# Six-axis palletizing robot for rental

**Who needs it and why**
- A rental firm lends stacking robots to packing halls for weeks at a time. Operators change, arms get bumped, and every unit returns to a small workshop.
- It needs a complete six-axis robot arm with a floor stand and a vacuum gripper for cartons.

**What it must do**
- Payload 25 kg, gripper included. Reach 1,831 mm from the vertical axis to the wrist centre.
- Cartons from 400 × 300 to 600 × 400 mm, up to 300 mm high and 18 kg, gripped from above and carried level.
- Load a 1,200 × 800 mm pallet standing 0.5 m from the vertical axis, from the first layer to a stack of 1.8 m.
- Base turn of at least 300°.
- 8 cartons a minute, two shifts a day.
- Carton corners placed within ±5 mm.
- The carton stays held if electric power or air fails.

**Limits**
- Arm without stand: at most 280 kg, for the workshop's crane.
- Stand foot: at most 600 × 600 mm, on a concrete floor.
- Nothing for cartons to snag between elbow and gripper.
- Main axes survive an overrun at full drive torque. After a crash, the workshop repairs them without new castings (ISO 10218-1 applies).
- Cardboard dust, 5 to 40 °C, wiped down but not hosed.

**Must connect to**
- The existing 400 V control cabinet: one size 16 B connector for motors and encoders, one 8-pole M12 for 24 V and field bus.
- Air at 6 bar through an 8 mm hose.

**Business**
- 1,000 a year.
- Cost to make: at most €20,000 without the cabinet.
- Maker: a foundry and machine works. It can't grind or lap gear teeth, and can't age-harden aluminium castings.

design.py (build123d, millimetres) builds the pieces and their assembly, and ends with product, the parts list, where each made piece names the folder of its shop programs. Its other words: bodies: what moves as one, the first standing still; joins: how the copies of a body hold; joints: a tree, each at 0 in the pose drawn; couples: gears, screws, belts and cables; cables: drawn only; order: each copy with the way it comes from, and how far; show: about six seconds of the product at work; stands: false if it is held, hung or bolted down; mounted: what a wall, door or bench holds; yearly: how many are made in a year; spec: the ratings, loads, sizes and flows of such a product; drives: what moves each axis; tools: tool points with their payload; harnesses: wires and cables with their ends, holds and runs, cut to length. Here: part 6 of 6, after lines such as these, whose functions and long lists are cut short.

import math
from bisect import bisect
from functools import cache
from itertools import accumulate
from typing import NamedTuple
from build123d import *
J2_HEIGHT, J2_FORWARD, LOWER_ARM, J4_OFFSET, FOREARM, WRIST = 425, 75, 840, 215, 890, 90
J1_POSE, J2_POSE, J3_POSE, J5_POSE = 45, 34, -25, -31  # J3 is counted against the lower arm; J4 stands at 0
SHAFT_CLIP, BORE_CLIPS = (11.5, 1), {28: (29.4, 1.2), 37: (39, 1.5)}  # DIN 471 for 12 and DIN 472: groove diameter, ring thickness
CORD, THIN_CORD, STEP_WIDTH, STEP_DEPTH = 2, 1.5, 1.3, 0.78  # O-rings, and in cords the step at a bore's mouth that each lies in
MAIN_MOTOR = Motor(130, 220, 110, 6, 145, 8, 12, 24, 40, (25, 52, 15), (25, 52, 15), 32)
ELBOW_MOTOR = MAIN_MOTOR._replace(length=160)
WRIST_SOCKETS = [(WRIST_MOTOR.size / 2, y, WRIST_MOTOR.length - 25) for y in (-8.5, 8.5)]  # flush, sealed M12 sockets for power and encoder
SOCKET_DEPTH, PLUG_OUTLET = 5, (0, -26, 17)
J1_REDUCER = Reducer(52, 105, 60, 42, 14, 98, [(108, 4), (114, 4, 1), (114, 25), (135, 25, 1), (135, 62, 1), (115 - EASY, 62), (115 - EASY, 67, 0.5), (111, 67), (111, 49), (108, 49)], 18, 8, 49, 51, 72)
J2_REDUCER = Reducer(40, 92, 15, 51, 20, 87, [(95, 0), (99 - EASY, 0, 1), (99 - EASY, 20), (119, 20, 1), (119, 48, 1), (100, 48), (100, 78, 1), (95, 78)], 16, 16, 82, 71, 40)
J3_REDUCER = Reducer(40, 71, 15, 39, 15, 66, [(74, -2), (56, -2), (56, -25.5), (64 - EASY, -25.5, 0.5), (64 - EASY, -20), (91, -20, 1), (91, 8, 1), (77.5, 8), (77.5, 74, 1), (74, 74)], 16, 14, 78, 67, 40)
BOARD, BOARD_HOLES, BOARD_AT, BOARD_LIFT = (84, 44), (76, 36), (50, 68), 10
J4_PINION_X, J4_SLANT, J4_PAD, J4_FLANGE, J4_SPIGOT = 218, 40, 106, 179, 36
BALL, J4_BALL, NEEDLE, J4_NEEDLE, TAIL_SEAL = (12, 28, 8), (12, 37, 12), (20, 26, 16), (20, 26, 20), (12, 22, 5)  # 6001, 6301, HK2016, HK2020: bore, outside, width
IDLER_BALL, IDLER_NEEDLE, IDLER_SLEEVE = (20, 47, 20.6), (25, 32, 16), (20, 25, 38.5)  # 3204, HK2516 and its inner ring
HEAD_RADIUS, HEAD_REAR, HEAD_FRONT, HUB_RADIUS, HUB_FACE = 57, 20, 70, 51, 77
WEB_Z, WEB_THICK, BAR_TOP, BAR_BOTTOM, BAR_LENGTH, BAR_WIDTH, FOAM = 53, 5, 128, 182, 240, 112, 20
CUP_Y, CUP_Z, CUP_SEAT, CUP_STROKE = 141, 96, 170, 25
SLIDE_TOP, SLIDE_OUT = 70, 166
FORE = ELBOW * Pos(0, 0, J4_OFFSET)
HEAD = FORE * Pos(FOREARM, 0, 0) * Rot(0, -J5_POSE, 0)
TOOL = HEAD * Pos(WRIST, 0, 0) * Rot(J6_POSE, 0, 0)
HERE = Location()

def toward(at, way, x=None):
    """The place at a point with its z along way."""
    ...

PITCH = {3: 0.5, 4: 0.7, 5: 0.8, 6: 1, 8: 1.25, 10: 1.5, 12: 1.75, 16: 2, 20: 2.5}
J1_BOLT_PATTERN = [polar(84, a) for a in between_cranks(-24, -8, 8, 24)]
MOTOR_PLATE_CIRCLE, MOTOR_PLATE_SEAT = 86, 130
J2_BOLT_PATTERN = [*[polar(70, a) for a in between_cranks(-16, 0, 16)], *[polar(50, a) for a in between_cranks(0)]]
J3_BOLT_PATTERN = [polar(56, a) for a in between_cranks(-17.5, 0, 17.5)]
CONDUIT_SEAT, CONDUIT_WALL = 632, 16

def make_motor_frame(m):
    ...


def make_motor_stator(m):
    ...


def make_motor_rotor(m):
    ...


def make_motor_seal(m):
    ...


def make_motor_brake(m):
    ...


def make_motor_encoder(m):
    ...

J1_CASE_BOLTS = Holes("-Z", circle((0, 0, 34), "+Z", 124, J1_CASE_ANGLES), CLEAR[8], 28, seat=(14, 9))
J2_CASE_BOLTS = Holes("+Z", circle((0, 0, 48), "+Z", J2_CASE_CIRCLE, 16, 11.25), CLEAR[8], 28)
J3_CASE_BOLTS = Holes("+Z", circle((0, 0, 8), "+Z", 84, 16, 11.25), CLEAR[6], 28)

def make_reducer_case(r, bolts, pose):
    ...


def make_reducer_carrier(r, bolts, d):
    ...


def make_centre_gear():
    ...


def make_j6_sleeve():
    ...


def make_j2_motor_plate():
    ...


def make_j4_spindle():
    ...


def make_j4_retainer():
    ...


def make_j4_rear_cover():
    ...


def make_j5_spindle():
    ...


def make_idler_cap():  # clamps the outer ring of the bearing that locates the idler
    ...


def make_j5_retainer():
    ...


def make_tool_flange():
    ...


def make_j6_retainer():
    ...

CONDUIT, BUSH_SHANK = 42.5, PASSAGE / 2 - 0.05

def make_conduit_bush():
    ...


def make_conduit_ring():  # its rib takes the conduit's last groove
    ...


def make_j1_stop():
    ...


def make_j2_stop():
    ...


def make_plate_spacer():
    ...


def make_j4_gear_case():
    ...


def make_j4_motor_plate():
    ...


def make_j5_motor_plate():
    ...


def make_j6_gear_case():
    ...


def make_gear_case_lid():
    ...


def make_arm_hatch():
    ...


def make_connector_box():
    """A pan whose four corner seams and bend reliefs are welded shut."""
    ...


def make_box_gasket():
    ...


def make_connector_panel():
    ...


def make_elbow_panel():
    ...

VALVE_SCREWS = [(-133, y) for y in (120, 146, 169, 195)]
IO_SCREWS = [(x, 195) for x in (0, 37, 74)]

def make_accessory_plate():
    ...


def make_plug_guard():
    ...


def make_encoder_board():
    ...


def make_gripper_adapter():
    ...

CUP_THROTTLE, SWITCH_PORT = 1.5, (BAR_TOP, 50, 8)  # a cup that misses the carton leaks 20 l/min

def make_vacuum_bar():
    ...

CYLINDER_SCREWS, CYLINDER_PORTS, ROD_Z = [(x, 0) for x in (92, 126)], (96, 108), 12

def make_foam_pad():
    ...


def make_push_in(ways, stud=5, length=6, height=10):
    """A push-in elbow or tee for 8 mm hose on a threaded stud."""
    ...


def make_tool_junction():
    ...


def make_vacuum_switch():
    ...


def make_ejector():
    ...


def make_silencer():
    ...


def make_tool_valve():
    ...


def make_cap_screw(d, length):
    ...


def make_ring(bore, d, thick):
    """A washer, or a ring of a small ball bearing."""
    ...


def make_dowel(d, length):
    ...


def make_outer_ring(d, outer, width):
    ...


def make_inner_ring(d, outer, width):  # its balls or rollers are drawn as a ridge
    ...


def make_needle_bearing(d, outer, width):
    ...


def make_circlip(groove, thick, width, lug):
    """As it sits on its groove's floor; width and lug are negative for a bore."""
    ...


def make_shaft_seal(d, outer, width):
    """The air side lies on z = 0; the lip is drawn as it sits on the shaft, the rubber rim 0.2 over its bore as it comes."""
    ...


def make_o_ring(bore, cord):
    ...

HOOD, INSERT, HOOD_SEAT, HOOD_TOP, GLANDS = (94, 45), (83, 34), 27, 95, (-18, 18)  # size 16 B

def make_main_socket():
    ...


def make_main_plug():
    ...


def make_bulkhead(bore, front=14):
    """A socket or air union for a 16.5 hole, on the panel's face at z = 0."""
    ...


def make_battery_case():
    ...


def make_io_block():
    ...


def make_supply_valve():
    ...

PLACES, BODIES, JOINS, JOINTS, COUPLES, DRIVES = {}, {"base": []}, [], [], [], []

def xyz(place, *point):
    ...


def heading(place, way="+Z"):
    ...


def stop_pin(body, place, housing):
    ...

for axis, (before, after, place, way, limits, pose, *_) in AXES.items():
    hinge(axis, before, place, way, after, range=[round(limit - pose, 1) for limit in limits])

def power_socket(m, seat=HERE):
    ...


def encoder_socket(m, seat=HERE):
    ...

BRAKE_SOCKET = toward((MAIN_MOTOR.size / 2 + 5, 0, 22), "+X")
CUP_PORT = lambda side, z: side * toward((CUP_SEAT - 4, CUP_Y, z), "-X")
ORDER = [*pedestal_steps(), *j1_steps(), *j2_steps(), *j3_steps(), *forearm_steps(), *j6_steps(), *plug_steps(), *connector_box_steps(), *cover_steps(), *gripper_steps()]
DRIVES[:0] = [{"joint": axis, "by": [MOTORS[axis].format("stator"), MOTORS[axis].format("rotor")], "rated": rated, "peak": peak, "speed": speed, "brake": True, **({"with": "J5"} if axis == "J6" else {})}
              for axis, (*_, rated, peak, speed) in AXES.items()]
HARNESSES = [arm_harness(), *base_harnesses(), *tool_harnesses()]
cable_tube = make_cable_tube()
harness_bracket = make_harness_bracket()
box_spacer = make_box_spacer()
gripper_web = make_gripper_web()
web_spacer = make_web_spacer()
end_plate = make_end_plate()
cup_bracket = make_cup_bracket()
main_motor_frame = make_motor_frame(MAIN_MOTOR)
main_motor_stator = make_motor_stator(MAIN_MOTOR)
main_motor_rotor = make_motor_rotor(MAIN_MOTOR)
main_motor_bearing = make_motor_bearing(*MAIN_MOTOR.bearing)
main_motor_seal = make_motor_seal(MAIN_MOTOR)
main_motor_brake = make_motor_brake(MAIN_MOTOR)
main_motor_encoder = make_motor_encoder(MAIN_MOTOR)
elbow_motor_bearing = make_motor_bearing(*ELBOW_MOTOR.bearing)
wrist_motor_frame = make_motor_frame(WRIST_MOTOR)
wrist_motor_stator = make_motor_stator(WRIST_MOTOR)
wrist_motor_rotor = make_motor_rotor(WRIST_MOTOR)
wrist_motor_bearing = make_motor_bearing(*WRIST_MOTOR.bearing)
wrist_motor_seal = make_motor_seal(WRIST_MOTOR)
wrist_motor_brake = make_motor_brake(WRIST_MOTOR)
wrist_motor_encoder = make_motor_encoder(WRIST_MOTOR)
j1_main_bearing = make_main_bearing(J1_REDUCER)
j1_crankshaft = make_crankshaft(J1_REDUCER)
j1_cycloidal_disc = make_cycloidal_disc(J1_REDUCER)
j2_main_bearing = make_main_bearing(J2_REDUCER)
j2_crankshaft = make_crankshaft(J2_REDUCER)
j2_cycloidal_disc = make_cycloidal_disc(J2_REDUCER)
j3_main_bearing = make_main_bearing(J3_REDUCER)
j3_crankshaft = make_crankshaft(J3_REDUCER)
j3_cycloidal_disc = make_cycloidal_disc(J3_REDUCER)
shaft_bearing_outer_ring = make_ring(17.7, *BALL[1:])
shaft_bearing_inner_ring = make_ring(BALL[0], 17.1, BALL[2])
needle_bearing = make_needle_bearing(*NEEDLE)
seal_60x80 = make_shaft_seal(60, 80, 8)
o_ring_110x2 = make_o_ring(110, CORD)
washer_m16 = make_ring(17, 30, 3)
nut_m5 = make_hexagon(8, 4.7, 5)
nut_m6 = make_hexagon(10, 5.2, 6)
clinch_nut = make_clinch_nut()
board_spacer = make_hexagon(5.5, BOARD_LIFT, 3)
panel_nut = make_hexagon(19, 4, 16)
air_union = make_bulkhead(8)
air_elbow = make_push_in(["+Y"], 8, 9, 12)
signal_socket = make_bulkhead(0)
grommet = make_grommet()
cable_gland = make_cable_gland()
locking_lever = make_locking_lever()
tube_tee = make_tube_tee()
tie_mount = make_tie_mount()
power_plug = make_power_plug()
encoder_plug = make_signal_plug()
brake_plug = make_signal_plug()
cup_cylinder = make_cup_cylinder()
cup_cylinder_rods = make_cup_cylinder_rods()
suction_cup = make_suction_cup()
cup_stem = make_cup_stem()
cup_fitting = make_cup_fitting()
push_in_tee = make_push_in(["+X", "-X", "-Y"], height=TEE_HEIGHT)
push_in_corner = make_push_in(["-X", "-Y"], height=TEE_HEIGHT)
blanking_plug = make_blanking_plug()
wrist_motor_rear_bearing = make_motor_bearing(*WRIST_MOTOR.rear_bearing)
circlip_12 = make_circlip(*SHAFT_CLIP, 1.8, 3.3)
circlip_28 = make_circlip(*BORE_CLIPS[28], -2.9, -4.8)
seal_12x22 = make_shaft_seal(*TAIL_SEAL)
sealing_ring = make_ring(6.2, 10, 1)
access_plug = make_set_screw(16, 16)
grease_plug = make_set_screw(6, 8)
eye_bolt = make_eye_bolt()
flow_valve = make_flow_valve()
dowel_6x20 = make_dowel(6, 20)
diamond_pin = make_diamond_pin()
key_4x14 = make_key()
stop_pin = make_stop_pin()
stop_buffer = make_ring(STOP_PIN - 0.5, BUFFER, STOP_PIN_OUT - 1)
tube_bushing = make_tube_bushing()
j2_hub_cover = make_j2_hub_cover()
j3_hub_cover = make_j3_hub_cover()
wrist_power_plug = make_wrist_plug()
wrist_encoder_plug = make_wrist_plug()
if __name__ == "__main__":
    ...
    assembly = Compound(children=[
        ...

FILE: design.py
        *[place * cable_tube for place in PLACES["Cable tube"]],  # Cable tube
        PLACES["J6 sleeve"][0] * make_j6_sleeve(),  # J6 sleeve-1
        PLACES["J4 spindle"][0] * make_j4_spindle(),  # J4 spindle-1
        PLACES["J5 spindle"][0] * make_j5_spindle(),  # J5 spindle-1
        PLACES["Tool flange"][0] * make_tool_flange(),  # Tool flange-1
        PLACES["J1 stop"][0] * make_j1_stop(),  # J1 stop-1
        PLACES["J2 stop"][0] * make_j2_stop(),  # J2 stop-1
        *[place * stop_pin for place in PLACES["Stop pin"]],  # Stop pin
        PLACES["J2 motor plate"][0] * make_j2_motor_plate(),  # J2 motor plate-1
        PLACES["J4 retainer"][0] * make_j4_retainer(),  # J4 retainer-1
        PLACES["J6 retainer"][0] * make_j6_retainer(),  # J6 retainer-1
        PLACES["J4 rear cover"][0] * make_j4_rear_cover(),  # J4 rear cover-1
        PLACES["J4 gear case"][0] * make_j4_gear_case(),  # J4 gear case-1
        PLACES["J6 gear case"][0] * make_j6_gear_case(),  # J6 gear case-1
        PLACES["J4 motor plate"][0] * make_j4_motor_plate(),  # J4 motor plate-1
        PLACES["J5 motor plate"][0] * make_j5_motor_plate(),  # J5 motor plate-1
        PLACES["J5 retainer"][0] * make_j5_retainer(),  # J5 retainer-1
        PLACES["Idler cap"][0] * make_idler_cap(),  # Idler cap-1
        PLACES["Gear case lid"][0] * make_gear_case_lid(),  # Gear case lid-1
        PLACES["Conduit bush"][0] * make_conduit_bush(),  # Conduit bush-1
        PLACES["Conduit ring"][0] * make_conduit_ring(),  # Conduit ring-1
        *[place * harness_bracket for place in PLACES["Harness bracket"]],  # Harness bracket
        *[place * j2_hub_cover for place in PLACES["J2 hub cover"]],  # J2 hub cover
        *[place * j3_hub_cover for place in PLACES["J3 hub cover"]],  # J3 hub cover
        PLACES["Arm hatch"][0] * make_arm_hatch(),  # Arm hatch-1
        PLACES["Connector box"][0] * make_connector_box(),  # Connector box-1
        PLACES["Box gasket"][0] * make_box_gasket(),  # Box gasket-1
        *[place * box_spacer for place in PLACES["Box spacer"]],  # Box spacer
        PLACES["Connector panel"][0] * make_connector_panel(),  # Connector panel-1
        PLACES["Elbow panel"][0] * make_elbow_panel(),  # Elbow panel-1
        PLACES["Plug guard"][0] * make_plug_guard(),  # Plug guard-1
        PLACES["Accessory plate"][0] * make_accessory_plate(),  # Accessory plate-1
        PLACES["Plate spacer"][0] * make_plate_spacer(),  # Plate spacer-1
        PLACES["Encoder board"][0] * make_encoder_board(),  # Encoder board-1
        PLACES["Gripper adapter"][0] * make_gripper_adapter(),  # Gripper adapter-1
        *[place * gripper_web for place in PLACES["Gripper web"]],  # Gripper web
        *[place * web_spacer for place in PLACES["Web spacer"]],  # Web spacer
        PLACES["Vacuum bar"][0] * make_vacuum_bar(),  # Vacuum bar-1
        *[place * end_plate for place in PLACES["End plate"]],  # End plate
        *[place * cup_bracket for place in PLACES["Cup bracket"]],  # Cup bracket
        PLACES["Foam pad"][0] * make_foam_pad(),  # Foam pad-1
        *[place * main_motor_frame for place in PLACES["Main motor frame"]],  # Main motor frame
        *[place * main_motor_stator for place in PLACES["Main motor stator"]],  # Main motor stator
        *[place * main_motor_rotor for place in PLACES["Main motor rotor"]],  # Main motor rotor
        *[place * main_motor_bearing for place in PLACES["Main motor bearing"]],  # Main motor bearing
        *[place * main_motor_seal for place in PLACES["Main motor seal"]],  # Main motor seal
        *[place * main_motor_brake for place in PLACES["Main motor brake"]],  # Main motor brake
        *[place * main_motor_encoder for place in PLACES["Main motor encoder"]],  # Main motor encoder
        PLACES["Elbow motor frame"][0] * make_motor_frame(ELBOW_MOTOR),  # Elbow motor frame-1
        PLACES["Elbow motor stator"][0] * make_motor_stator(ELBOW_MOTOR),  # Elbow motor stator-1
        PLACES["Elbow motor rotor"][0] * make_motor_rotor(ELBOW_MOTOR),  # Elbow motor rotor-1
        *[place * elbow_motor_bearing for place in PLACES["Elbow motor bearing"]],  # Elbow motor bearing
        PLACES["Elbow motor seal"][0] * make_motor_seal(ELBOW_MOTOR),  # Elbow motor seal-1
        PLACES["Elbow motor brake"][0] * make_motor_brake(ELBOW_MOTOR),  # Elbow motor brake-1
        PLACES["Elbow motor encoder"][0] * make_motor_encoder(ELBOW_MOTOR),  # Elbow motor encoder-1
        *[place * wrist_motor_frame for place in PLACES["Wrist motor frame"]],  # Wrist motor frame
        *[place * wrist_motor_stator for place in PLACES["Wrist motor stator"]],  # Wrist motor stator
        *[place * wrist_motor_rotor for place in PLACES["Wrist motor rotor"]],  # Wrist motor rotor
        *[place * wrist_motor_bearing for place in PLACES["Wrist motor bearing"]],  # Wrist motor bearing
        *[place * wrist_motor_seal for place in PLACES["Wrist motor seal"]],  # Wrist motor seal
        *[place * wrist_motor_rear_bearing for place in PLACES["Wrist motor rear bearing"]],  # Wrist motor rear bearing
        *[place * wrist_motor_brake for place in PLACES["Wrist motor brake"]],  # Wrist motor brake
        *[place * wrist_motor_encoder for place in PLACES["Wrist motor encoder"]],  # Wrist motor encoder
        PLACES["J1 reducer case"][0] * make_reducer_case(J1_REDUCER, J1_CASE_BOLTS, -J1_POSE),  # J1 reducer case-1
        PLACES["J1 reducer carrier"][0] * make_reducer_carrier(J1_REDUCER, J1_BOLT_PATTERN, 12),  # J1 reducer carrier-1
        *[place * j1_main_bearing for place in PLACES["J1 main bearing"]],  # J1 main bearing
        *[place * j1_crankshaft for place in PLACES["J1 crankshaft"]],  # J1 crankshaft
        *[place * j1_cycloidal_disc for place in PLACES["J1 cycloidal disc"]],  # J1 cycloidal disc
        PLACES["J1 centre gear"][0] * make_centre_gear(),  # J1 centre gear-1
        PLACES["J1 carrier bearing outer ring"][0] * make_outer_ring(70, 90, 10),  # J1 carrier bearing outer ring-1
        PLACES["J1 carrier bearing inner ring"][0] * make_inner_ring(70, 90, 10),  # J1 carrier bearing inner ring-1
        PLACES["J2 reducer case"][0] * make_reducer_case(J2_REDUCER, J2_CASE_BOLTS, -J2_POSE),  # J2 reducer case-1
        PLACES["J2 reducer carrier"][0] * make_reducer_carrier(J2_REDUCER, J2_BOLT_PATTERN, 12),  # J2 reducer carrier-1
        *[place * j2_main_bearing for place in PLACES["J2 main bearing"]],  # J2 main bearing
        *[place * j2_crankshaft for place in PLACES["J2 crankshaft"]],  # J2 crankshaft
        *[place * j2_cycloidal_disc for place in PLACES["J2 cycloidal disc"]],  # J2 cycloidal disc
        PLACES["J3 reducer case"][0] * make_reducer_case(J3_REDUCER, J3_CASE_BOLTS, -J3_POSE),  # J3 reducer case-1
        PLACES["J3 reducer carrier"][0] * make_reducer_carrier(J3_REDUCER, J3_BOLT_PATTERN, 10),  # J3 reducer carrier-1
        *[place * j3_main_bearing for place in PLACES["J3 main bearing"]],  # J3 main bearing
        *[place * j3_crankshaft for place in PLACES["J3 crankshaft"]],  # J3 crankshaft
        *[place * j3_cycloidal_disc for place in PLACES["J3 cycloidal disc"]],  # J3 cycloidal disc
        PLACES["J1 gear bearing outer ring"][0] * make_outer_ring(70, 90, 10),  # J1 gear bearing outer ring-1
        PLACES["J1 gear bearing inner ring"][0] * make_inner_ring(70, 90, 10),  # J1 gear bearing inner ring-1
        PLACES["J4 bearing outer ring"][0] * make_outer_ring(80, 120, 16),  # J4 bearing outer ring-1
        PLACES["J4 bearing inner ring"][0] * make_inner_ring(80, 120, 16),  # J4 bearing inner ring-1
        PLACES["J5 bearing outer ring"][0] * make_outer_ring(50, 80, 13),  # J5 bearing outer ring-1
        PLACES["J5 bearing inner ring"][0] * make_inner_ring(50, 80, 13),  # J5 bearing inner ring-1
        PLACES["J6 bearing outer ring"][0] * make_outer_ring(80, 96, 8),  # J6 bearing outer ring-1
        PLACES["J6 bearing inner ring"][0] * make_inner_ring(80, 96, 8),  # J6 bearing inner ring-1
        *[place * shaft_bearing_outer_ring for place in PLACES["Shaft bearing outer ring"]],  # Shaft bearing outer ring
        *[place * shaft_bearing_inner_ring for place in PLACES["Shaft bearing inner ring"]],  # Shaft bearing inner ring
        PLACES["J4 shaft bearing outer ring"][0] * make_outer_ring(*J4_BALL),  # J4 shaft bearing outer ring-1
        PLACES["J4 shaft bearing inner ring"][0] * make_inner_ring(*J4_BALL),  # J4 shaft bearing inner ring-1
        PLACES["Idler bearing outer ring"][0] * make_outer_ring(*IDLER_BALL),  # Idler bearing outer ring-1
        PLACES["Idler bearing inner ring"][0] * make_inner_ring(*IDLER_BALL),  # Idler bearing inner ring-1
        PLACES["Idler needle bearing"][0] * make_needle_bearing(*IDLER_NEEDLE),  # Idler needle bearing-1
        PLACES["Idler sleeve"][0] * make_ring(*IDLER_SLEEVE),  # Idler sleeve-1
        *[place * needle_bearing for place in PLACES["Needle bearing"]],  # Needle bearing
        PLACES["J4 needle bearing"][0] * make_needle_bearing(*J4_NEEDLE),  # J4 needle bearing-1
        *[place * circlip_12 for place in PLACES["Circlip 12"]],  # Circlip 12
        *[place * circlip_28 for place in PLACES["Circlip 28"]],  # Circlip 28
        PLACES["Circlip 37"][0] * make_circlip(*BORE_CLIPS[37], -3.6, -5.5),  # Circlip 37-1
        *[place * seal_12x22 for place in PLACES["Seal 12x22"]],  # Seal 12x22
        PLACES["Seal 55x68"][0] * make_shaft_seal(55, 68, 5),  # Seal 55x68-1
        PLACES["Seal 60x68"][0] * make_shaft_seal(60, 68, 7),  # Seal 60x68-1
        *[place * seal_60x80 for place in PLACES["Seal 60x80"]],  # Seal 60x80
        PLACES["Seal 85x95"][0] * make_shaft_seal(85, 95, 5),  # Seal 85x95-1
        PLACES["Seal 90x110"][0] * make_shaft_seal(90, 110, 12),  # Seal 90x110-1
        PLACES["Seal 155x175"][0] * make_shaft_seal(155, 175, 12),  # Seal 155x175-1
        PLACES["Seal 200x215"][0] * make_shaft_seal(200, 215, 10),  # Seal 200x215-1
        PLACES["O-ring 36x2"][0] * make_o_ring(J4_SPIGOT, CORD),  # O-ring 36x2-1
        PLACES["O-ring 79x1.5"][0] * make_o_ring(79, THIN_CORD),  # O-ring 79x1.5-1
        PLACES["O-ring 96x1.5"][0] * make_o_ring(96, THIN_CORD),  # O-ring 96x1.5-1
        *[place * o_ring_110x2 for place in PLACES["O-ring 110x2"]],  # O-ring 110x2
        PLACES["O-ring 120x2"][0] * make_o_ring(120, CORD),  # O-ring 120x2-1
        PLACES["O-ring 128x2"][0] * make_o_ring(128, CORD),  # O-ring 128x2-1
        PLACES["O-ring 130x2"][0] * make_o_ring(MOTOR_PLATE_SEAT, CORD),  # O-ring 130x2-1
        PLACES["O-ring 184x2"][0] * make_o_ring(184, CORD),  # O-ring 184x2-1
        PLACES["O-ring 198x2"][0] * make_o_ring(198, CORD),  # O-ring 198x2-1
        PLACES["O-ring 230x2"][0] * make_o_ring(230, CORD),  # O-ring 230x2-1
        *[place * make_cap_screw(3, 6) for place in PLACES["Screw M3x6"]],  # Screw M3x6
        *[place * make_cap_screw(3, 10) for place in PLACES["Screw M3x10"]],  # Screw M3x10
        *[place * make_cap_screw(3, 12) for place in PLACES["Screw M3x12"]],  # Screw M3x12
        *[place * make_cap_screw(4, 8) for place in PLACES["Screw M4x8"]],  # Screw M4x8
        *[place * make_cap_screw(4, 10) for place in PLACES["Screw M4x10"]],  # Screw M4x10
        *[place * make_cap_screw(4, 12) for place in PLACES["Screw M4x12"]],  # Screw M4x12
        *[place * make_cap_screw(4, 16) for place in PLACES["Screw M4x16"]],  # Screw M4x16
        *[place * make_cap_screw(4, 25) for place in PLACES["Screw M4x25"]],  # Screw M4x25
        *[place * make_cap_screw(5, 8) for place in PLACES["Screw M5x8"]],  # Screw M5x8
        *[place * make_cap_screw(5, 10) for place in PLACES["Screw M5x10"]],  # Screw M5x10
        *[place * make_cap_screw(5, 12) for place in PLACES["Screw M5x12"]],  # Screw M5x12
        *[place * make_cap_screw(5, 16) for place in PLACES["Screw M5x16"]],  # Screw M5x16
        *[place * make_cap_screw(5, 20) for place in PLACES["Screw M5x20"]],  # Screw M5x20
        *[place * make_cap_screw(5, 25) for place in PLACES["Screw M5x25"]],  # Screw M5x25
        *[place * make_cap_screw(5, 30) for place in PLACES["Screw M5x30"]],  # Screw M5x30
        *[place * make_cap_screw(5, 80) for place in PLACES["Screw M5x80"]],  # Screw M5x80
        *[place * make_cap_screw(6, 8) for place in PLACES["Screw M6x8"]],  # Screw M6x8
        *[place * make_cap_screw(6, 16) for place in PLACES["Screw M6x16"]],  # Screw M6x16
        *[place * make_cap_screw(6, 20) for place in PLACES["Screw M6x20"]],  # Screw M6x20
        *[place * make_cap_screw(6, 30) for place in PLACES["Screw M6x30"]],  # Screw M6x30
        *[place * make_cap_screw(6, 35) for place in PLACES["Screw M6x35"]],  # Screw M6x35
        *[place * make_cap_screw(6, 40) for place in PLACES["Screw M6x40"]],  # Screw M6x40
        PLACES["Screw M6x55"][0] * make_cap_screw(6, 55),  # Screw M6x55-1
        *[place * make_cap_screw(6, 80) for place in PLACES["Screw M6x80"]],  # Screw M6x80
        *[place * make_cap_screw(8, 12) for place in PLACES["Screw M8x12"]],  # Screw M8x12

        *[place * make_cap_screw(8, 25) for place in PLACES["Screw M8x25"]],  # Screw M8x25
        *[place * make_cap_screw(8, 40) for place in PLACES["Screw M8x40"]],  # Screw M8x40
        *[place * make_cap_screw(8, 80) for place in PLACES["Screw M8x80"]],  # Screw M8x80
        PLACES["Screw M10x10"][0] * make_cap_screw(10, 10),  # Screw M10x10-1
        *[place * make_cap_screw(10, 40) for place in PLACES["Screw M10x40"]],  # Screw M10x40
        *[place * make_cap_screw(12, 40) for place in PLACES["Screw M12x40"]],  # Screw M12x40
        *[place * make_cap_screw(16, 50) for place in PLACES["Screw M16x50"]],  # Screw M16x50
        PLACES["Screw M20x30"][0] * make_cap_screw(20, 30),  # Screw M20x30-1
        *[place * washer_m16 for place in PLACES["Washer M16"]],  # Washer M16
        PLACES["Idler washer"][0] * make_ring(8.4, 23, 4),  # Idler washer-1
        *[place * sealing_ring for place in PLACES["Sealing ring"]],  # Sealing ring
        *[place * access_plug for place in PLACES["Access plug"]],  # Access plug
        *[place * grease_plug for place in PLACES["Grease plug"]],  # Grease plug
        *[place * nut_m5 for place in PLACES["Nut M5"]],  # Nut M5
        *[place * nut_m6 for place in PLACES["Nut M6"]],  # Nut M6
        *[place * clinch_nut for place in PLACES["Clinch nut"]],  # Clinch nut
        *[place * dowel_6x20 for place in PLACES["Dowel 6x20"]],  # Dowel 6x20
        *[place * diamond_pin for place in PLACES["Diamond pin"]],  # Diamond pin
        PLACES["Dowel 4x10"][0] * make_dowel(4, 10),  # Dowel 4x10-1
        *[place * key_4x14 for place in PLACES["Key 4x14"]],  # Key 4x14
        *[place * eye_bolt for place in PLACES["Eye bolt"]],  # Eye bolt
        *[place * board_spacer for place in PLACES["Board spacer"]],  # Board spacer
        *[place * panel_nut for place in PLACES["Panel nut"]],  # Panel nut
        *[place * air_union for place in PLACES["Air union"]],  # Air union
        *[place * air_elbow for place in PLACES["Air elbow"]],  # Air elbow
        PLACES["Port plug"][0] * make_bulkhead(0),  # Port plug-1
        *[place * signal_socket for place in PLACES["Signal socket"]],  # Signal socket
        *[place * grommet for place in PLACES["Grommet"]],  # Grommet
        *[place * tube_bushing for place in PLACES["Tube bushing"]],  # Tube bushing
        *[place * stop_buffer for place in PLACES["Stop buffer"]],  # Stop buffer
        PLACES["Main socket"][0] * make_main_socket(),  # Main socket-1
        PLACES["Main plug"][0] * make_main_plug(),  # Main plug-1
        *[place * cable_gland for place in PLACES["Cable gland"]],  # Cable gland
        *[place * locking_lever for place in PLACES["Locking lever"]],  # Locking lever
        *[place * power_plug for place in PLACES["Power plug"]],  # Power plug
        *[place * encoder_plug for place in PLACES["Encoder plug"]],  # Encoder plug
        *[place * brake_plug for place in PLACES["Brake plug"]],  # Brake plug
        *[place * wrist_power_plug for place in PLACES["Wrist power plug"]],  # Wrist power plug
        *[place * wrist_encoder_plug for place in PLACES["Wrist encoder plug"]],  # Wrist encoder plug
        PLACES["Battery case"][0] * make_battery_case(),  # Battery case-1
        PLACES["IO module"][0] * make_io_block(),  # IO module-1
        PLACES["Supply valve"][0] * make_supply_valve(),  # Supply valve-1
        *[place * cup_cylinder for place in PLACES["Cup cylinder"]],  # Cup cylinder
        *[place * cup_cylinder_rods for place in PLACES["Cup cylinder rods"]],  # Cup cylinder rods
        *[place * suction_cup for place in PLACES["Suction cup"]],  # Suction cup
        *[place * cup_stem for place in PLACES["Cup stem"]],  # Cup stem
        *[place * cup_fitting for place in PLACES["Cup fitting"]],  # Cup fitting
        *[place * push_in_tee for place in PLACES["Push-in tee"]],  # Push-in tee
        *[place * push_in_corner for place in PLACES["Push-in corner"]],  # Push-in corner
        PLACES["Push-in elbow"][0] * make_push_in(["-X"], 10),  # Push-in elbow-1
        *[place * blanking_plug for place in PLACES["Blanking plug"]],  # Blanking plug
        *[place * tube_tee for place in PLACES["Tube tee"]],  # Tube tee
        *[place * tie_mount for place in PLACES["Tie mount"]],  # Tie mount
        PLACES["Ejector"][0] * make_ejector(),  # Ejector-1
        PLACES["Silencer"][0] * make_silencer(),  # Silencer-1
        PLACES["Vacuum switch"][0] * make_vacuum_switch(),  # Vacuum switch-1
        *[place * flow_valve for place in PLACES["Flow valve"]],  # Flow valve
        PLACES["Tool junction"][0] * make_tool_junction(),  # Tool junction-1
        PLACES["Tool valve"][0] * make_tool_valve(),  # Tool valve-1
    ])

# ================================================================ the product
YELLOW, BLACK, WHITE, GREY, RED, GREEN = "#f5c800 paint", "#17181a paint", "#eceae6 paint", "#8b8f94 paint", "#c62333 plastic", "#1f9560 plastic"
BLACK_PLASTIC, BLACKENED, ANODISED = "black plastic", "blackened steel", "black anodised"
IRON, CAST_ALLOY, ALLOY, SHEET_ALLOY = "ductile iron", "aluminium A356", "aluminium 6061-T6", "aluminium 5052-H32"
MILD, SHEET_STEEL, STEEL, GEAR_STEEL = "mild steel S235", "steel DC01", "steel C45", "case-hardening steel 16MnCr5"
SHIM_STEEL, TOUGH_STEEL = "spring steel", "alloy steel 42CrMo4"
MAIN_SERVO = "AC servo motor 130 mm, 400 V 2.7 kW 12 N m 5000 rpm, with oil seal, 24 V brake and absolute encoder"
ELBOW_SERVO = "AC servo motor 130 mm, 400 V 2.3 kW 8 N m 5000 rpm, with oil seal, 24 V brake and absolute encoder"
WRIST_SERVO = "AC servo motor 60 mm IP67, 400 V 0.75 kW 2.4 N m, with oil seal, shaft for a shank pinion, 24 V brake and absolute encoder"
J1_UNIT, J2_UNIT, J3_UNIT = "hollow cycloidal reducer with output seal, 980 N m, 37.4:1", "cycloidal reducer 1600 N m, 137:1", "cycloidal reducer 600 N m, 105:1"  # RV type, built to the robot maker's order
MAIN_INSERT = "size 16 B, modules of 20 poles 16 A 500 V and 42 poles 10 A 150 V"
CUP_CYLINDER = "double-acting twin-rod air cylinder, bore 16, stroke 25"


def made(folder, material, finish):
    return {"folder": folder, "material": material, "finish": finish}


def bought(name, grams, material="steel", finish="steel", threads=()):
    return {"bought": name, "grams": grams, "material": material, "finish": finish, **({"threads": threads} if threads else {})}


def circlip(name, grams):
    return {**bought(name, grams, "spring steel", BLACKENED), "flexible": True}


def threads(d, depth, places, pitch=None, male=False):
    return [{"male": male, "d": d, "pitch": pitch or PITCH[d], "from": xyz(place), "to": xyz(place, 0, 0, -depth)} for place in places]


PIECES = {
    "Pedestal foot": made("pedestal_foot", MILD, WHITE),
    "Pedestal column": made("pedestal_column", MILD, WHITE),
    "Pedestal top": made("pedestal_top", MILD, WHITE),
    "Pedestal pad": made("pedestal_pad", MILD, WHITE),
    "Base": made("base", IRON, BLACK),
    "Turret": made("turret", IRON, YELLOW),
    "Lower arm": made("lower_arm", IRON, YELLOW),
    "Elbow housing": made("elbow_housing", CAST_ALLOY, YELLOW),
    "Forearm": made("forearm", CAST_ALLOY, YELLOW),
    "Forearm cover": made("forearm_cover", CAST_ALLOY, YELLOW),
    "Wrist beam": made("wrist_beam", CAST_ALLOY, BLACK),
    "Wrist cover": made("wrist_cover", CAST_ALLOY, BLACK),
    "Wrist head": made("wrist_head", CAST_ALLOY, BLACK),
    "J4 motor cover": made("j4_motor_cover", "ABS", BLACK_PLASTIC),
    "J1 pinion": made("j1_pinion", GEAR_STEEL, "steel"),
    "Input gear": made("input_gear", GEAR_STEEL, "steel"),
    "Wrist pinion": made("wrist_pinion", GEAR_STEEL, "steel"),
    "Spur wheel": made("spur_wheel", GEAR_STEEL, "steel"),
    "J6 spur wheel": made("j6_spur_wheel", GEAR_STEEL, "steel"),
    "Wheel spacer": made("wheel_spacer", STEEL, "steel"),
    "J4 pinion shaft": made("j4_pinion_shaft", GEAR_STEEL, "steel"),
    "J5 pinion shaft": made("j5_pinion_shaft", GEAR_STEEL, "steel"),
    "J6 pinion shaft": made("j6_pinion_shaft", GEAR_STEEL, "steel"),
    "J4 ring gear": made("j4_ring_gear", GEAR_STEEL, "steel"),
    "J5 ring gear": made("j5_ring_gear", GEAR_STEEL, "steel"),
    "J6 face gear": made("j6_face_gear", GEAR_STEEL, "steel"),
    "J6 bevel shaft": made("j6_bevel_shaft", GEAR_STEEL, "steel"),
    "J6 bevel ring": made("j6_bevel_ring", GEAR_STEEL, "steel"),
    "J6 drive shaft": made("j6_drive_shaft", STEEL, "steel"),
    "J6 coupling": made("j6_coupling", STEEL, "steel"),
    "Ring gear shim": made("ring_gear_shim", SHIM_STEEL, "steel"),
    "J5 shim": made("j5_shim", SHIM_STEEL, "steel"),
    "Idler shim": made("idler_shim", SHIM_STEEL, "steel"),
    "Cable tube": made("cable_tube", STEEL, "steel"),
    "J6 sleeve": made("j6_sleeve", STEEL, "steel"),
    "J4 spindle": made("j4_spindle", STEEL, BLACKENED),
    "J5 spindle": made("j5_spindle", STEEL, BLACKENED),
    "Tool flange": made("tool_flange", STEEL, BLACKENED),
    "J1 stop": made("j1_stop", TOUGH_STEEL, BLACKENED),
    "J2 stop": made("j2_stop", STEEL, BLACKENED),
    "Stop pin": made("stop_pin", TOUGH_STEEL, BLACKENED),
    "J2 motor plate": made("j2_motor_plate", ALLOY, "aluminium"),
    "J4 retainer": made("j4_retainer", ALLOY, ANODISED),
    "J6 retainer": made("j6_retainer", ALLOY, ANODISED),
    "J4 rear cover": made("j4_rear_cover", ALLOY, ANODISED),
    "J4 gear case": made("j4_gear_case", ALLOY, "aluminium"),
    "J6 gear case": made("j6_gear_case", ALLOY, "aluminium"),
    "J4 motor plate": made("j4_motor_plate", ALLOY, "aluminium"),
    "J5 motor plate": made("j5_motor_plate", ALLOY, ANODISED),
    "J5 retainer": made("j5_retainer", STEEL, "steel"),
    "Idler cap": made("idler_cap", STEEL, "steel"),
    "Gear case lid": made("gear_case_lid", SHEET_ALLOY, "aluminium"),
    "Conduit bush": made("conduit_bush", "acetal (POM)", BLACK_PLASTIC),
    "Conduit ring": made("conduit_ring", "acetal (POM)", BLACK_PLASTIC),
    "Harness bracket": made("harness_bracket", SHEET_STEEL, BLACK),
    "J2 hub cover": made("j2_hub_cover", SHEET_ALLOY, YELLOW),
    "J3 hub cover": made("j3_hub_cover", SHEET_ALLOY, YELLOW),
    "Arm hatch": made("arm_hatch", SHEET_ALLOY, YELLOW),
    "Connector box": made("connector_box", SHEET_STEEL, BLACK),
    "Box gasket": made("box_gasket", "foam", "black rubber"),
    "Box spacer": made("box_spacer", MILD, BLACK),
    "Connector panel": made("connector_panel", SHEET_STEEL, BLACK),
    "Elbow panel": made("elbow_panel", SHEET_STEEL, BLACK),
    "Plug guard": made("plug_guard", SHEET_ALLOY, "aluminium"),
    "Accessory plate": made("accessory_plate", SHEET_ALLOY, "aluminium"),
    "Plate spacer": made("plate_spacer", ALLOY, "aluminium"),
    "Encoder board": made("encoder_board", "FR4", "green plastic"),
    "Gripper adapter": made("gripper_adapter", ALLOY, "aluminium"),
    "Gripper web": made("gripper_web", SHEET_ALLOY, "aluminium"),
    "Web spacer": made("web_spacer", ALLOY, "aluminium"),
    "Vacuum bar": made("vacuum_bar", "aluminium 6063-T6", "aluminium"),
    "End plate": made("end_plate", ALLOY, "aluminium"),
    "Cup bracket": made("cup_bracket", SHEET_ALLOY, "aluminium"),
    "Foam pad": made("foam_pad", "foam", GREEN),
    "Main motor frame": bought(MAIN_SERVO, 2700, "aluminium", BLACK, threads(23, -12, [power_socket(MAIN_MOTOR)], 1, True) + threads(12, -8, [BRAKE_SOCKET], 1, True)),
    "Main motor stator": bought(MAIN_SERVO, 6000, finish="copper"),
    "Main motor rotor": bought(MAIN_SERVO, 3400, threads=threads(6, -20, [Pos(0, 0, -MAIN_MOTOR.reach)])),
    "Main motor bearing": bought(MAIN_SERVO, 130),
    "Main motor seal": bought(MAIN_SERVO, 9, "rubber NBR", "black rubber"),
    "Main motor brake": bought(MAIN_SERVO, 1400),
    "Main motor encoder": bought(MAIN_SERVO, 450, "PA6-GF30", RED, threads(12, -8, [encoder_socket(MAIN_MOTOR)], 1, True)),
    "Elbow motor frame": bought(ELBOW_SERVO, 2200, "aluminium", BLACK, threads(23, -12, [power_socket(ELBOW_MOTOR)], 1, True)),
    "Elbow motor stator": bought(ELBOW_SERVO, 3300, finish="copper"),
    "Elbow motor rotor": bought(ELBOW_SERVO, 1900, threads=threads(6, -20, [Pos(0, 0, -ELBOW_MOTOR.reach)])),
    "Elbow motor bearing": bought(ELBOW_SERVO, 130),
    "Elbow motor seal": bought(ELBOW_SERVO, 9, "rubber NBR", "black rubber"),
    "Elbow motor brake": bought(ELBOW_SERVO, 1400),
    "Elbow motor encoder": bought(ELBOW_SERVO, 450, "PA6-GF30", RED, threads(12, -8, [encoder_socket(ELBOW_MOTOR)], 1, True)),
    "Wrist motor frame": bought(WRIST_SERVO, 330, "aluminium", BLACK, threads(12, SOCKET_DEPTH, [toward(at, "+X") for at in WRIST_SOCKETS], 1)),
    "Wrist motor stator": bought(WRIST_SERVO, 800, finish="copper"),
    "Wrist motor rotor": bought(WRIST_SERVO, 450),
    "Wrist motor bearing": bought(WRIST_SERVO, 45),
    "Wrist motor seal": bought(WRIST_SERVO, 6, "rubber NBR", "black rubber"),
    "Wrist motor rear bearing": bought(WRIST_SERVO, 9),
    "Wrist motor brake": bought(WRIST_SERVO, 140),
    "Wrist motor encoder": bought(WRIST_SERVO, 45, "PA6-GF30", RED),
    "J1 reducer case": bought(J1_UNIT, 6500, finish=BLACK),
    "J1 reducer carrier": bought(J1_UNIT, 6200, threads=threads(12, -17.5, [Pos(at) for at in J1_BOLT_PATTERN])),
    "J1 main bearing": bought(J1_UNIT, 550),
    "J1 crankshaft": bought(J1_UNIT, 390),
    "J1 cycloidal disc": bought(J1_UNIT, 1300),
    "J1 centre gear": bought(J1_UNIT, 2900),
    "J1 carrier bearing outer ring": bought(J1_UNIT, 75),
    "J1 carrier bearing inner ring": bought(J1_UNIT, 60),
    "J2 reducer case": bought(J2_UNIT, 5000, finish=BLACK),
    "J2 reducer carrier": bought(J2_UNIT, 6600, threads=threads(12, 26, [Pos(*at, J2_REDUCER.height) for at in J2_BOLT_PATTERN])),
    "J2 main bearing": bought(J2_UNIT, 390),
    "J2 crankshaft": bought(J2_UNIT, 880),
    "J2 cycloidal disc": bought(J2_UNIT, 1850),
    "J3 reducer case": bought(J3_UNIT, 4100, finish=BLACK),
    "J3 reducer carrier": bought(J3_UNIT, 3500, threads=threads(10, 26, [Pos(*at, J3_REDUCER.height) for at in J3_BOLT_PATTERN])),
    "J3 main bearing": bought(J3_UNIT, 300),
    "J3 crankshaft": bought(J3_UNIT, 460),
    "J3 cycloidal disc": bought(J3_UNIT, 980),
    "J1 gear bearing outer ring": bought("thin section ball bearing 6814", 75),
    "J1 gear bearing inner ring": bought("thin section ball bearing 6814", 60),
    "J4 bearing outer ring": bought("crossed roller bearing RB8016", 380),
    "J4 bearing inner ring": bought("crossed roller bearing RB8016", 320),
    "J5 bearing outer ring": bought("crossed roller bearing RB5013", 150),
    "J5 bearing inner ring": bought("crossed roller bearing RB5013", 120),
    "J6 bearing outer ring": bought("crossed roller bearing RA8008", 60),
    "J6 bearing inner ring": bought("crossed roller bearing RA8008", 50),
    "Shaft bearing outer ring": {"bought": "BEARING 6001"},
    "Shaft bearing inner ring": {"bought": "BEARING 6001"},
    "J4 shaft bearing outer ring": bought("deep groove ball bearing 6301", 38),
    "J4 shaft bearing inner ring": bought("deep groove ball bearing 6301", 22),
    "Idler bearing outer ring": bought("double row angular contact ball bearing 3204, clearance C2", 95),
    "Idler bearing inner ring": bought("double row angular contact ball bearing 3204, clearance C2", 65),
    "Idler needle bearing": bought("drawn cup needle bearing HK2516", 27),
    "Idler sleeve": bought("needle bearing inner ring IR 20x25x38.5", 52),
    "Needle bearing": bought("drawn cup needle bearing HK2016", 19),
    "J4 needle bearing": bought("drawn cup needle bearing HK2020", 24),
    "Circlip 12": circlip("shaft circlip DIN 471 12 x 1, groove 11.5 x 1.1", 0.5),
    "Circlip 28": circlip("bore circlip DIN 472 28 x 1.2, groove 29.4 x 1.3", 1.8),
    "Circlip 37": circlip("bore circlip DIN 472 37 x 1.5, groove 39 x 1.6", 3.7),
    "Seal 12x22": bought("radial shaft seal 12x22x5", 3, "rubber NBR", "black rubber"),
    "Seal 55x68": bought("radial shaft seal 55x68x5", 12, "rubber NBR", "black rubber"),
    "Seal 60x68": bought("radial shaft seal 60x68x7", 9, "rubber NBR", "black rubber"),
    "Seal 60x80": bought("radial shaft seal 60x80x8", 28, "rubber NBR", "black rubber"),
    "Seal 85x95": bought("radial shaft seal 85x95x5", 14, "rubber NBR", "black rubber"),
    "Seal 90x110": bought("radial shaft seal 90x110x12", 55, "rubber NBR", "black rubber"),
    "Seal 155x175": bought("radial shaft seal 155x175x12", 95, "rubber NBR", "black rubber"),
    "Seal 200x215": bought("radial shaft seal 200x215x10", 85, "rubber NBR", "black rubber"),
    "O-ring 36x2": {"bought": "ORING 36x2", "material": "rubber NBR"},
    "O-ring 79x1.5": {"bought": "ORING 79x1.5", "material": "rubber NBR"},
    "O-ring 96x1.5": {"bought": "ORING 96x1.5", "material": "rubber NBR"},
    "O-ring 110x2": {"bought": "ORING 110x2", "material": "rubber NBR"},
    "O-ring 120x2": {"bought": "ORING 120x2", "material": "rubber NBR"},
    "O-ring 128x2": {"bought": "ORING 128x2", "material": "rubber NBR"},
    "O-ring 130x2": {"bought": "ORING 130x2", "material": "rubber NBR"},
    "O-ring 184x2": {"bought": "ORING 184x2", "material": "rubber NBR"},
    "O-ring 198x2": {"bought": "ORING 198x2", "material": "rubber NBR"},
    "O-ring 230x2": {"bought": "ORING 230x2", "material": "rubber NBR"},
    "Screw M3x6": {"bought": "ISO4762 M3x6", "finish": "zinc steel"},
    "Screw M3x10": {"bought": "ISO4762 M3x10", "finish": BLACKENED},
    "Screw M3x12": {"bought": "ISO4762 M3x12", "finish": BLACKENED},
    "Screw M4x8": {"bought": "ISO4762 M4x8", "finish": BLACKENED},
    "Screw M4x10": {"bought": "ISO4762 M4x10", "finish": "zinc steel"},
    "Screw M4x12": {"bought": "ISO4762 M4x12", "finish": BLACKENED},
    "Screw M4x16": {"bought": "ISO4762 M4x16", "finish": BLACKENED},
    "Screw M4x25": {"bought": "ISO4762 M4x25", "finish": "zinc steel"},
    "Screw M5x8": {"bought": "ISO4762 M5x8", "finish": BLACKENED},
    "Screw M5x10": {"bought": "ISO4762 M5x10", "finish": BLACKENED},
    "Screw M5x12": {"bought": "ISO4762 M5x12", "finish": BLACKENED},
    "Screw M5x16": {"bought": "ISO4762 M5x16", "finish": BLACKENED},
    "Screw M5x20": {"bought": "ISO4762 M5x20", "finish": BLACKENED},
    "Screw M5x25": {"bought": "ISO4762 M5x25", "finish": BLACKENED},
    "Screw M5x30": {"bought": "ISO4762 M5x30", "finish": BLACKENED},
    "Screw M5x80": {"bought": "ISO4762 M5x80", "finish": BLACKENED},
    "Screw M6x8": {"bought": "ISO4762 M6x8", "finish": BLACKENED},
    "Screw M6x16": {"bought": "ISO4762 M6x16", "finish": "zinc steel"},
    "Screw M6x20": {"bought": "ISO4762 M6x20", "finish": BLACKENED},
    "Screw M6x30": {"bought": "ISO4762 M6x30", "finish": BLACKENED},
    "Screw M6x35": {"bought": "ISO4762 M6x35", "finish": BLACKENED},
    "Screw M6x40": {"bought": "ISO4762 M6x40", "finish": BLACKENED},
    "Screw M6x55": {"bought": "ISO4762 M6x55", "finish": BLACKENED},
    "Screw M6x80": {"bought": "ISO4762 M6x80", "finish": BLACKENED},
    "Screw M8x12": {"bought": "ISO4762 M8x12", "finish": BLACKENED},
    "Screw M8x25": {"bought": "ISO4762 M8x25", "finish": BLACKENED},
    "Screw M8x40": {"bought": "ISO4762 M8x40", "finish": BLACKENED},
    "Screw M8x80": {"bought": "ISO4762 M8x80", "finish": "zinc steel"},
    "Screw M10x10": {"bought": "ISO4762 M10x10", "finish": BLACKENED},
    "Screw M10x40": {"bought": "ISO4762 M10x40", "finish": BLACKENED},
    "Screw M12x40": {"bought": "ISO4762 M12x40", "finish": BLACKENED},
    "Screw M16x50": {"bought": "ISO4762 M16x50", "finish": BLACKENED},
    "Screw M20x30": {"bought": "ISO4762 M20x30", "finish": BLACKENED},
    "Washer M16": {"bought": "ISO7089 M16", "finish": BLACKENED},
    "Idler washer": bought("hardened washer DIN 6340 8.4 x 23 x 4", 11, finish=BLACKENED),
    "Sealing ring": bought("flat sealing ring DIN 7603 6 x 10 x 1, copper, for M6", 0.4, "copper", "copper"),
    "Access plug": {"bought": "ISO4026 M16x16", "finish": BLACKENED},
    "Grease plug": {"bought": "ISO4026 M6x8", "finish": BLACKENED},
    "Nut M5": {"bought": "ISO4032 M5"},
    "Nut M6": {"bought": "ISO4032 M6"},
    "Clinch nut": {"bought": "CLINCH M4"},
    "Dowel 6x20": {"bought": "ISO2338 6x20"},
    "Diamond pin": bought("diamond locating pin 6 x 20", 3.5),
    "Dowel 4x10": {"bought": "ISO2338 4x10"},
    "Key 4x14": bought("parallel key DIN 6885 A 4x4x14", 1.7),
    "Eye bolt": bought("eye bolt DIN 580 M10", 110, finish="zinc steel", threads=threads(10, 17, [HERE], male=True)),
    "Board spacer": bought("hexagon standoff M3 x 10, tapped through", 1.6, "brass", "brass", threads(3, -BOARD_LIFT, [HERE])),
    "Panel nut": bought("panel nut M16x1.5", 4, "brass", "nickel", threads(16, -4, [HERE], 1.5)),
    "Air union": bought("bulkhead push-in union for 8 mm hose, M16x1.5", 35, "brass", "nickel", threads(16, 14, [HERE], 1.5, True)),
    "Air elbow": bought("plug-in elbow for 8 mm hose", 9, "PA6", BLACK_PLASTIC),
    "Port plug": bought("bulkhead blanking plug M16x1.5", 45, "brass", "brass", threads(16, 14, [HERE], 1.5, True)),
    "Signal socket": bought("M12 8-pole panel socket, M16x1.5", 25, "brass", "nickel", threads(16, 14, [HERE], 1.5, True)),
    "Grommet": bought("slit rubber grommet 48 x 56 x 3", 12, "rubber", "black rubber"),
    "Tie mount": bought("self-adhesive cable tie mount 13 x 13", 0.5, "PA6", BLACK_PLASTIC),
    "Tube bushing": bought("push-on insulating bushing for 60 mm conduit", 8, "PA6", BLACK_PLASTIC),
    "Stop buffer": bought("polyurethane buffer sleeve 19.5 x 25 x 35, 90 Shore A", 7, "TPU", "black rubber"),
    "Main socket": bought(f"heavy-duty bulkhead socket, {MAIN_INSERT}", 280, "aluminium", GREY),
    "Main plug": bought(f"heavy-duty hood and insert, {MAIN_INSERT}", 420, "aluminium", GREY, threads(25, 10, [Pos(x, 0, HOOD_TOP) for x in GLANDS], 1.5)),
    "Locking lever": bought("snap-on locking lever for heavy-duty housings of size 10 B to 24 B", 25, "spring steel", "zinc steel"),
    "Cable gland": bought("cable gland M25x1.5, nickel-plated", 55, "brass", "nickel", threads(25, 8, [HERE], 1.5, True)),
    "Power plug": bought("angled motor plug M23, 6 poles 30 A 630 V", 120, "zinc", BLACK, threads(23, -12, [HERE], 1)),
    "Encoder plug": bought("encoder plug M12, 8 poles", 22, "PA6", BLACK_PLASTIC, threads(12, -8, [HERE], 1)),
    "Brake plug": bought("brake plug M12, 4 poles", 22, "PA6", BLACK_PLASTIC, threads(12, -8, [HERE], 1)),
    "Wrist power plug": bought("angled motor plug M12 IP67, M-coded, 6 poles 8 A 630 V", 20, "PA6", BLACK_PLASTIC, threads(12, SOCKET_DEPTH, [HERE], 1, True)),
    "Wrist encoder plug": bought("angled encoder plug M12 IP67, A-coded, 8 poles", 18, "PA6", BLACK_PLASTIC, threads(12, SOCKET_DEPTH, [HERE], 1, True)),
    "Battery case": bought("battery case with four C cells, 6 V", 330, "ABS", BLACK_PLASTIC),
    "IO module": bought("field I/O module IP67, 24 V, five M12 ports", 240, "PA6", "light grey plastic", threads(4, -10, [Pos(at) for at in IO_SCREWS])),
    "Supply valve": bought("3/2 solenoid air valve 24 V 2 W, normally open", 240, "aluminium", "aluminium", threads(4, -7, [Pos(at) for at in VALVE_SCREWS])),
    "Cup cylinder": bought(CUP_CYLINDER, 150, "aluminium", "aluminium"),
    "Cup cylinder rods": bought(CUP_CYLINDER, 65, threads=threads(4, 10, [toward((SLIDE_TOP + 4, CUP_Y, z), "-X") for z in (-ROD_Z, ROD_Z)])),
    "Suction cup": bought("bellows suction cup 75 mm", 30, "rubber", GREEN),
    "Cup stem": bought("suction cup holder M10x1 with flow restrictor", 18, "aluminium", "aluminium", threads(10, 11, [HERE], 1, True)),
    "Cup fitting": bought("push-in socket M10x1 for 8 mm hose", 16, "brass", "nickel", threads(10, -8, [HERE], 1)),
    "Push-in tee": bought("push-in tee for 8 mm hose on an M5 stud", 12, "PA6", BLACK_PLASTIC, threads(5, 6, [HERE], male=True)),
    "Push-in corner": bought("push-in elbow for 8 mm hose on an M5 stud", 10, "PA6", BLACK_PLASTIC, threads(5, 6, [HERE], male=True)),
    "Push-in elbow": bought("push-in elbow M10 for 8 mm hose", 18, "PA6", BLACK_PLASTIC, threads(10, 6, [HERE], male=True)),
    "Tube tee": bought("push-in union tee for 4 mm tube, with screw lug", 6, "PA6", BLACK_PLASTIC),
    "Blanking plug": bought("blanking plug for push-in fittings", 1, "PA6", BLACK_PLASTIC),
    "Ejector": bought("multi-stage vacuum ejector, 6 bar, 330 l/min", 160, "PA6", BLACK_PLASTIC, threads(12, 10, [toward((16, -60, -WEB_Z - 11), "-Y")], 1)),
    "Silencer": bought("exhaust silencer M12x1", 18, "PA6", "#1c2470 plastic", threads(12, 8, [HERE], 1, True)),
    "Vacuum switch": bought("vacuum switch 24 V PNP, M10, set to -0.5 bar, with lead", 25, "brass", "nickel", threads(10, 6, [HERE], male=True)),
    "Flow valve": bought("screw-in vacuum flow valve M5, shuts at 3 l/min, bypass 0.3", 2, "brass", "nickel", threads(5, 6, [HERE], male=True)),
    "Tool junction": bought("passive distributor IP67, 24 V, M12 8-pole plug to three M8 sockets", 45, "PA6", BLACK_PLASTIC),
    "Tool valve": bought("solenoid air valve block 24 V 2 W a coil: 3/2 normally open for the ejector, 5/2 for the cylinders", 140, "PA6", BLACK_PLASTIC),
}

product = {
    "name": "Six-axis palletizing robot",
    "yearly": 1000,
    "pieces": PIECES,
    "bodies": BODIES,
    "joins": JOINS,
    "joints": JOINTS,
    "couples": COUPLES,
    "drives": DRIVES,
    "tools": [{"on": "Tool flange-1", "at": xyz(TOOL), "payload_kg": 25}],
    "harnesses": HARNESSES,
    "cables": [{"d": CONDUIT, "finish": BLACK_PLASTIC,
                "through": [["forearm", xyz(FORE, CONDUIT_SEAT - 8), heading(FORE, "+X")], ["head", xyz(HEAD, HEAD_REAR), heading(HEAD, "+X")], ["head", xyz(HEAD, WRIST), heading(HEAD, "+X")]]}],
    "order": ORDER,
    "show": [{"move": {"J2": 22, "J3": 8, "J5": 14}, "seconds": 1},
             {"move": {"left cups": CUP_STROKE, "right cups": CUP_STROKE}, "seconds": 0.4},
             {"move": {"J2": -30, "J3": 20, "J5": -50}, "seconds": 1},
             {"move": {"J1": -130, "J4": 90, "J6": -140}, "seconds": 1.4},
             {"move": {"J1": -175, "J2": 15, "J3": 10, "J4": 0, "J5": 5, "J6": -280}, "seconds": 1.2},
             {"move": {"left cups": 0, "right cups": 0}, "seconds": 0.4},
             {"move": {"J1": 0, "J2": 0, "J3": 0, "J5": 0, "J6": 0}, "seconds": 1.6}],
    "spec": {"grams": 250_000 + 135_000 + 5_000,
             "flows": [{"of": "air", "bar": -0.6, "in": xyz(TOOL, CUP_SEAT + 45, CUP_Y, -CUP_Z), "out": xyz(CUP_PORT(TOOL, -CUP_Z), 0, 0, 15), "bore": CUP_THROTTLE}]},  # one cup of four; the rest of the air's way is hoses
    "stands": False,
    "mounted": ["Pedestal foot-1"],  # by eight M20 floor anchors that belong to the site
}
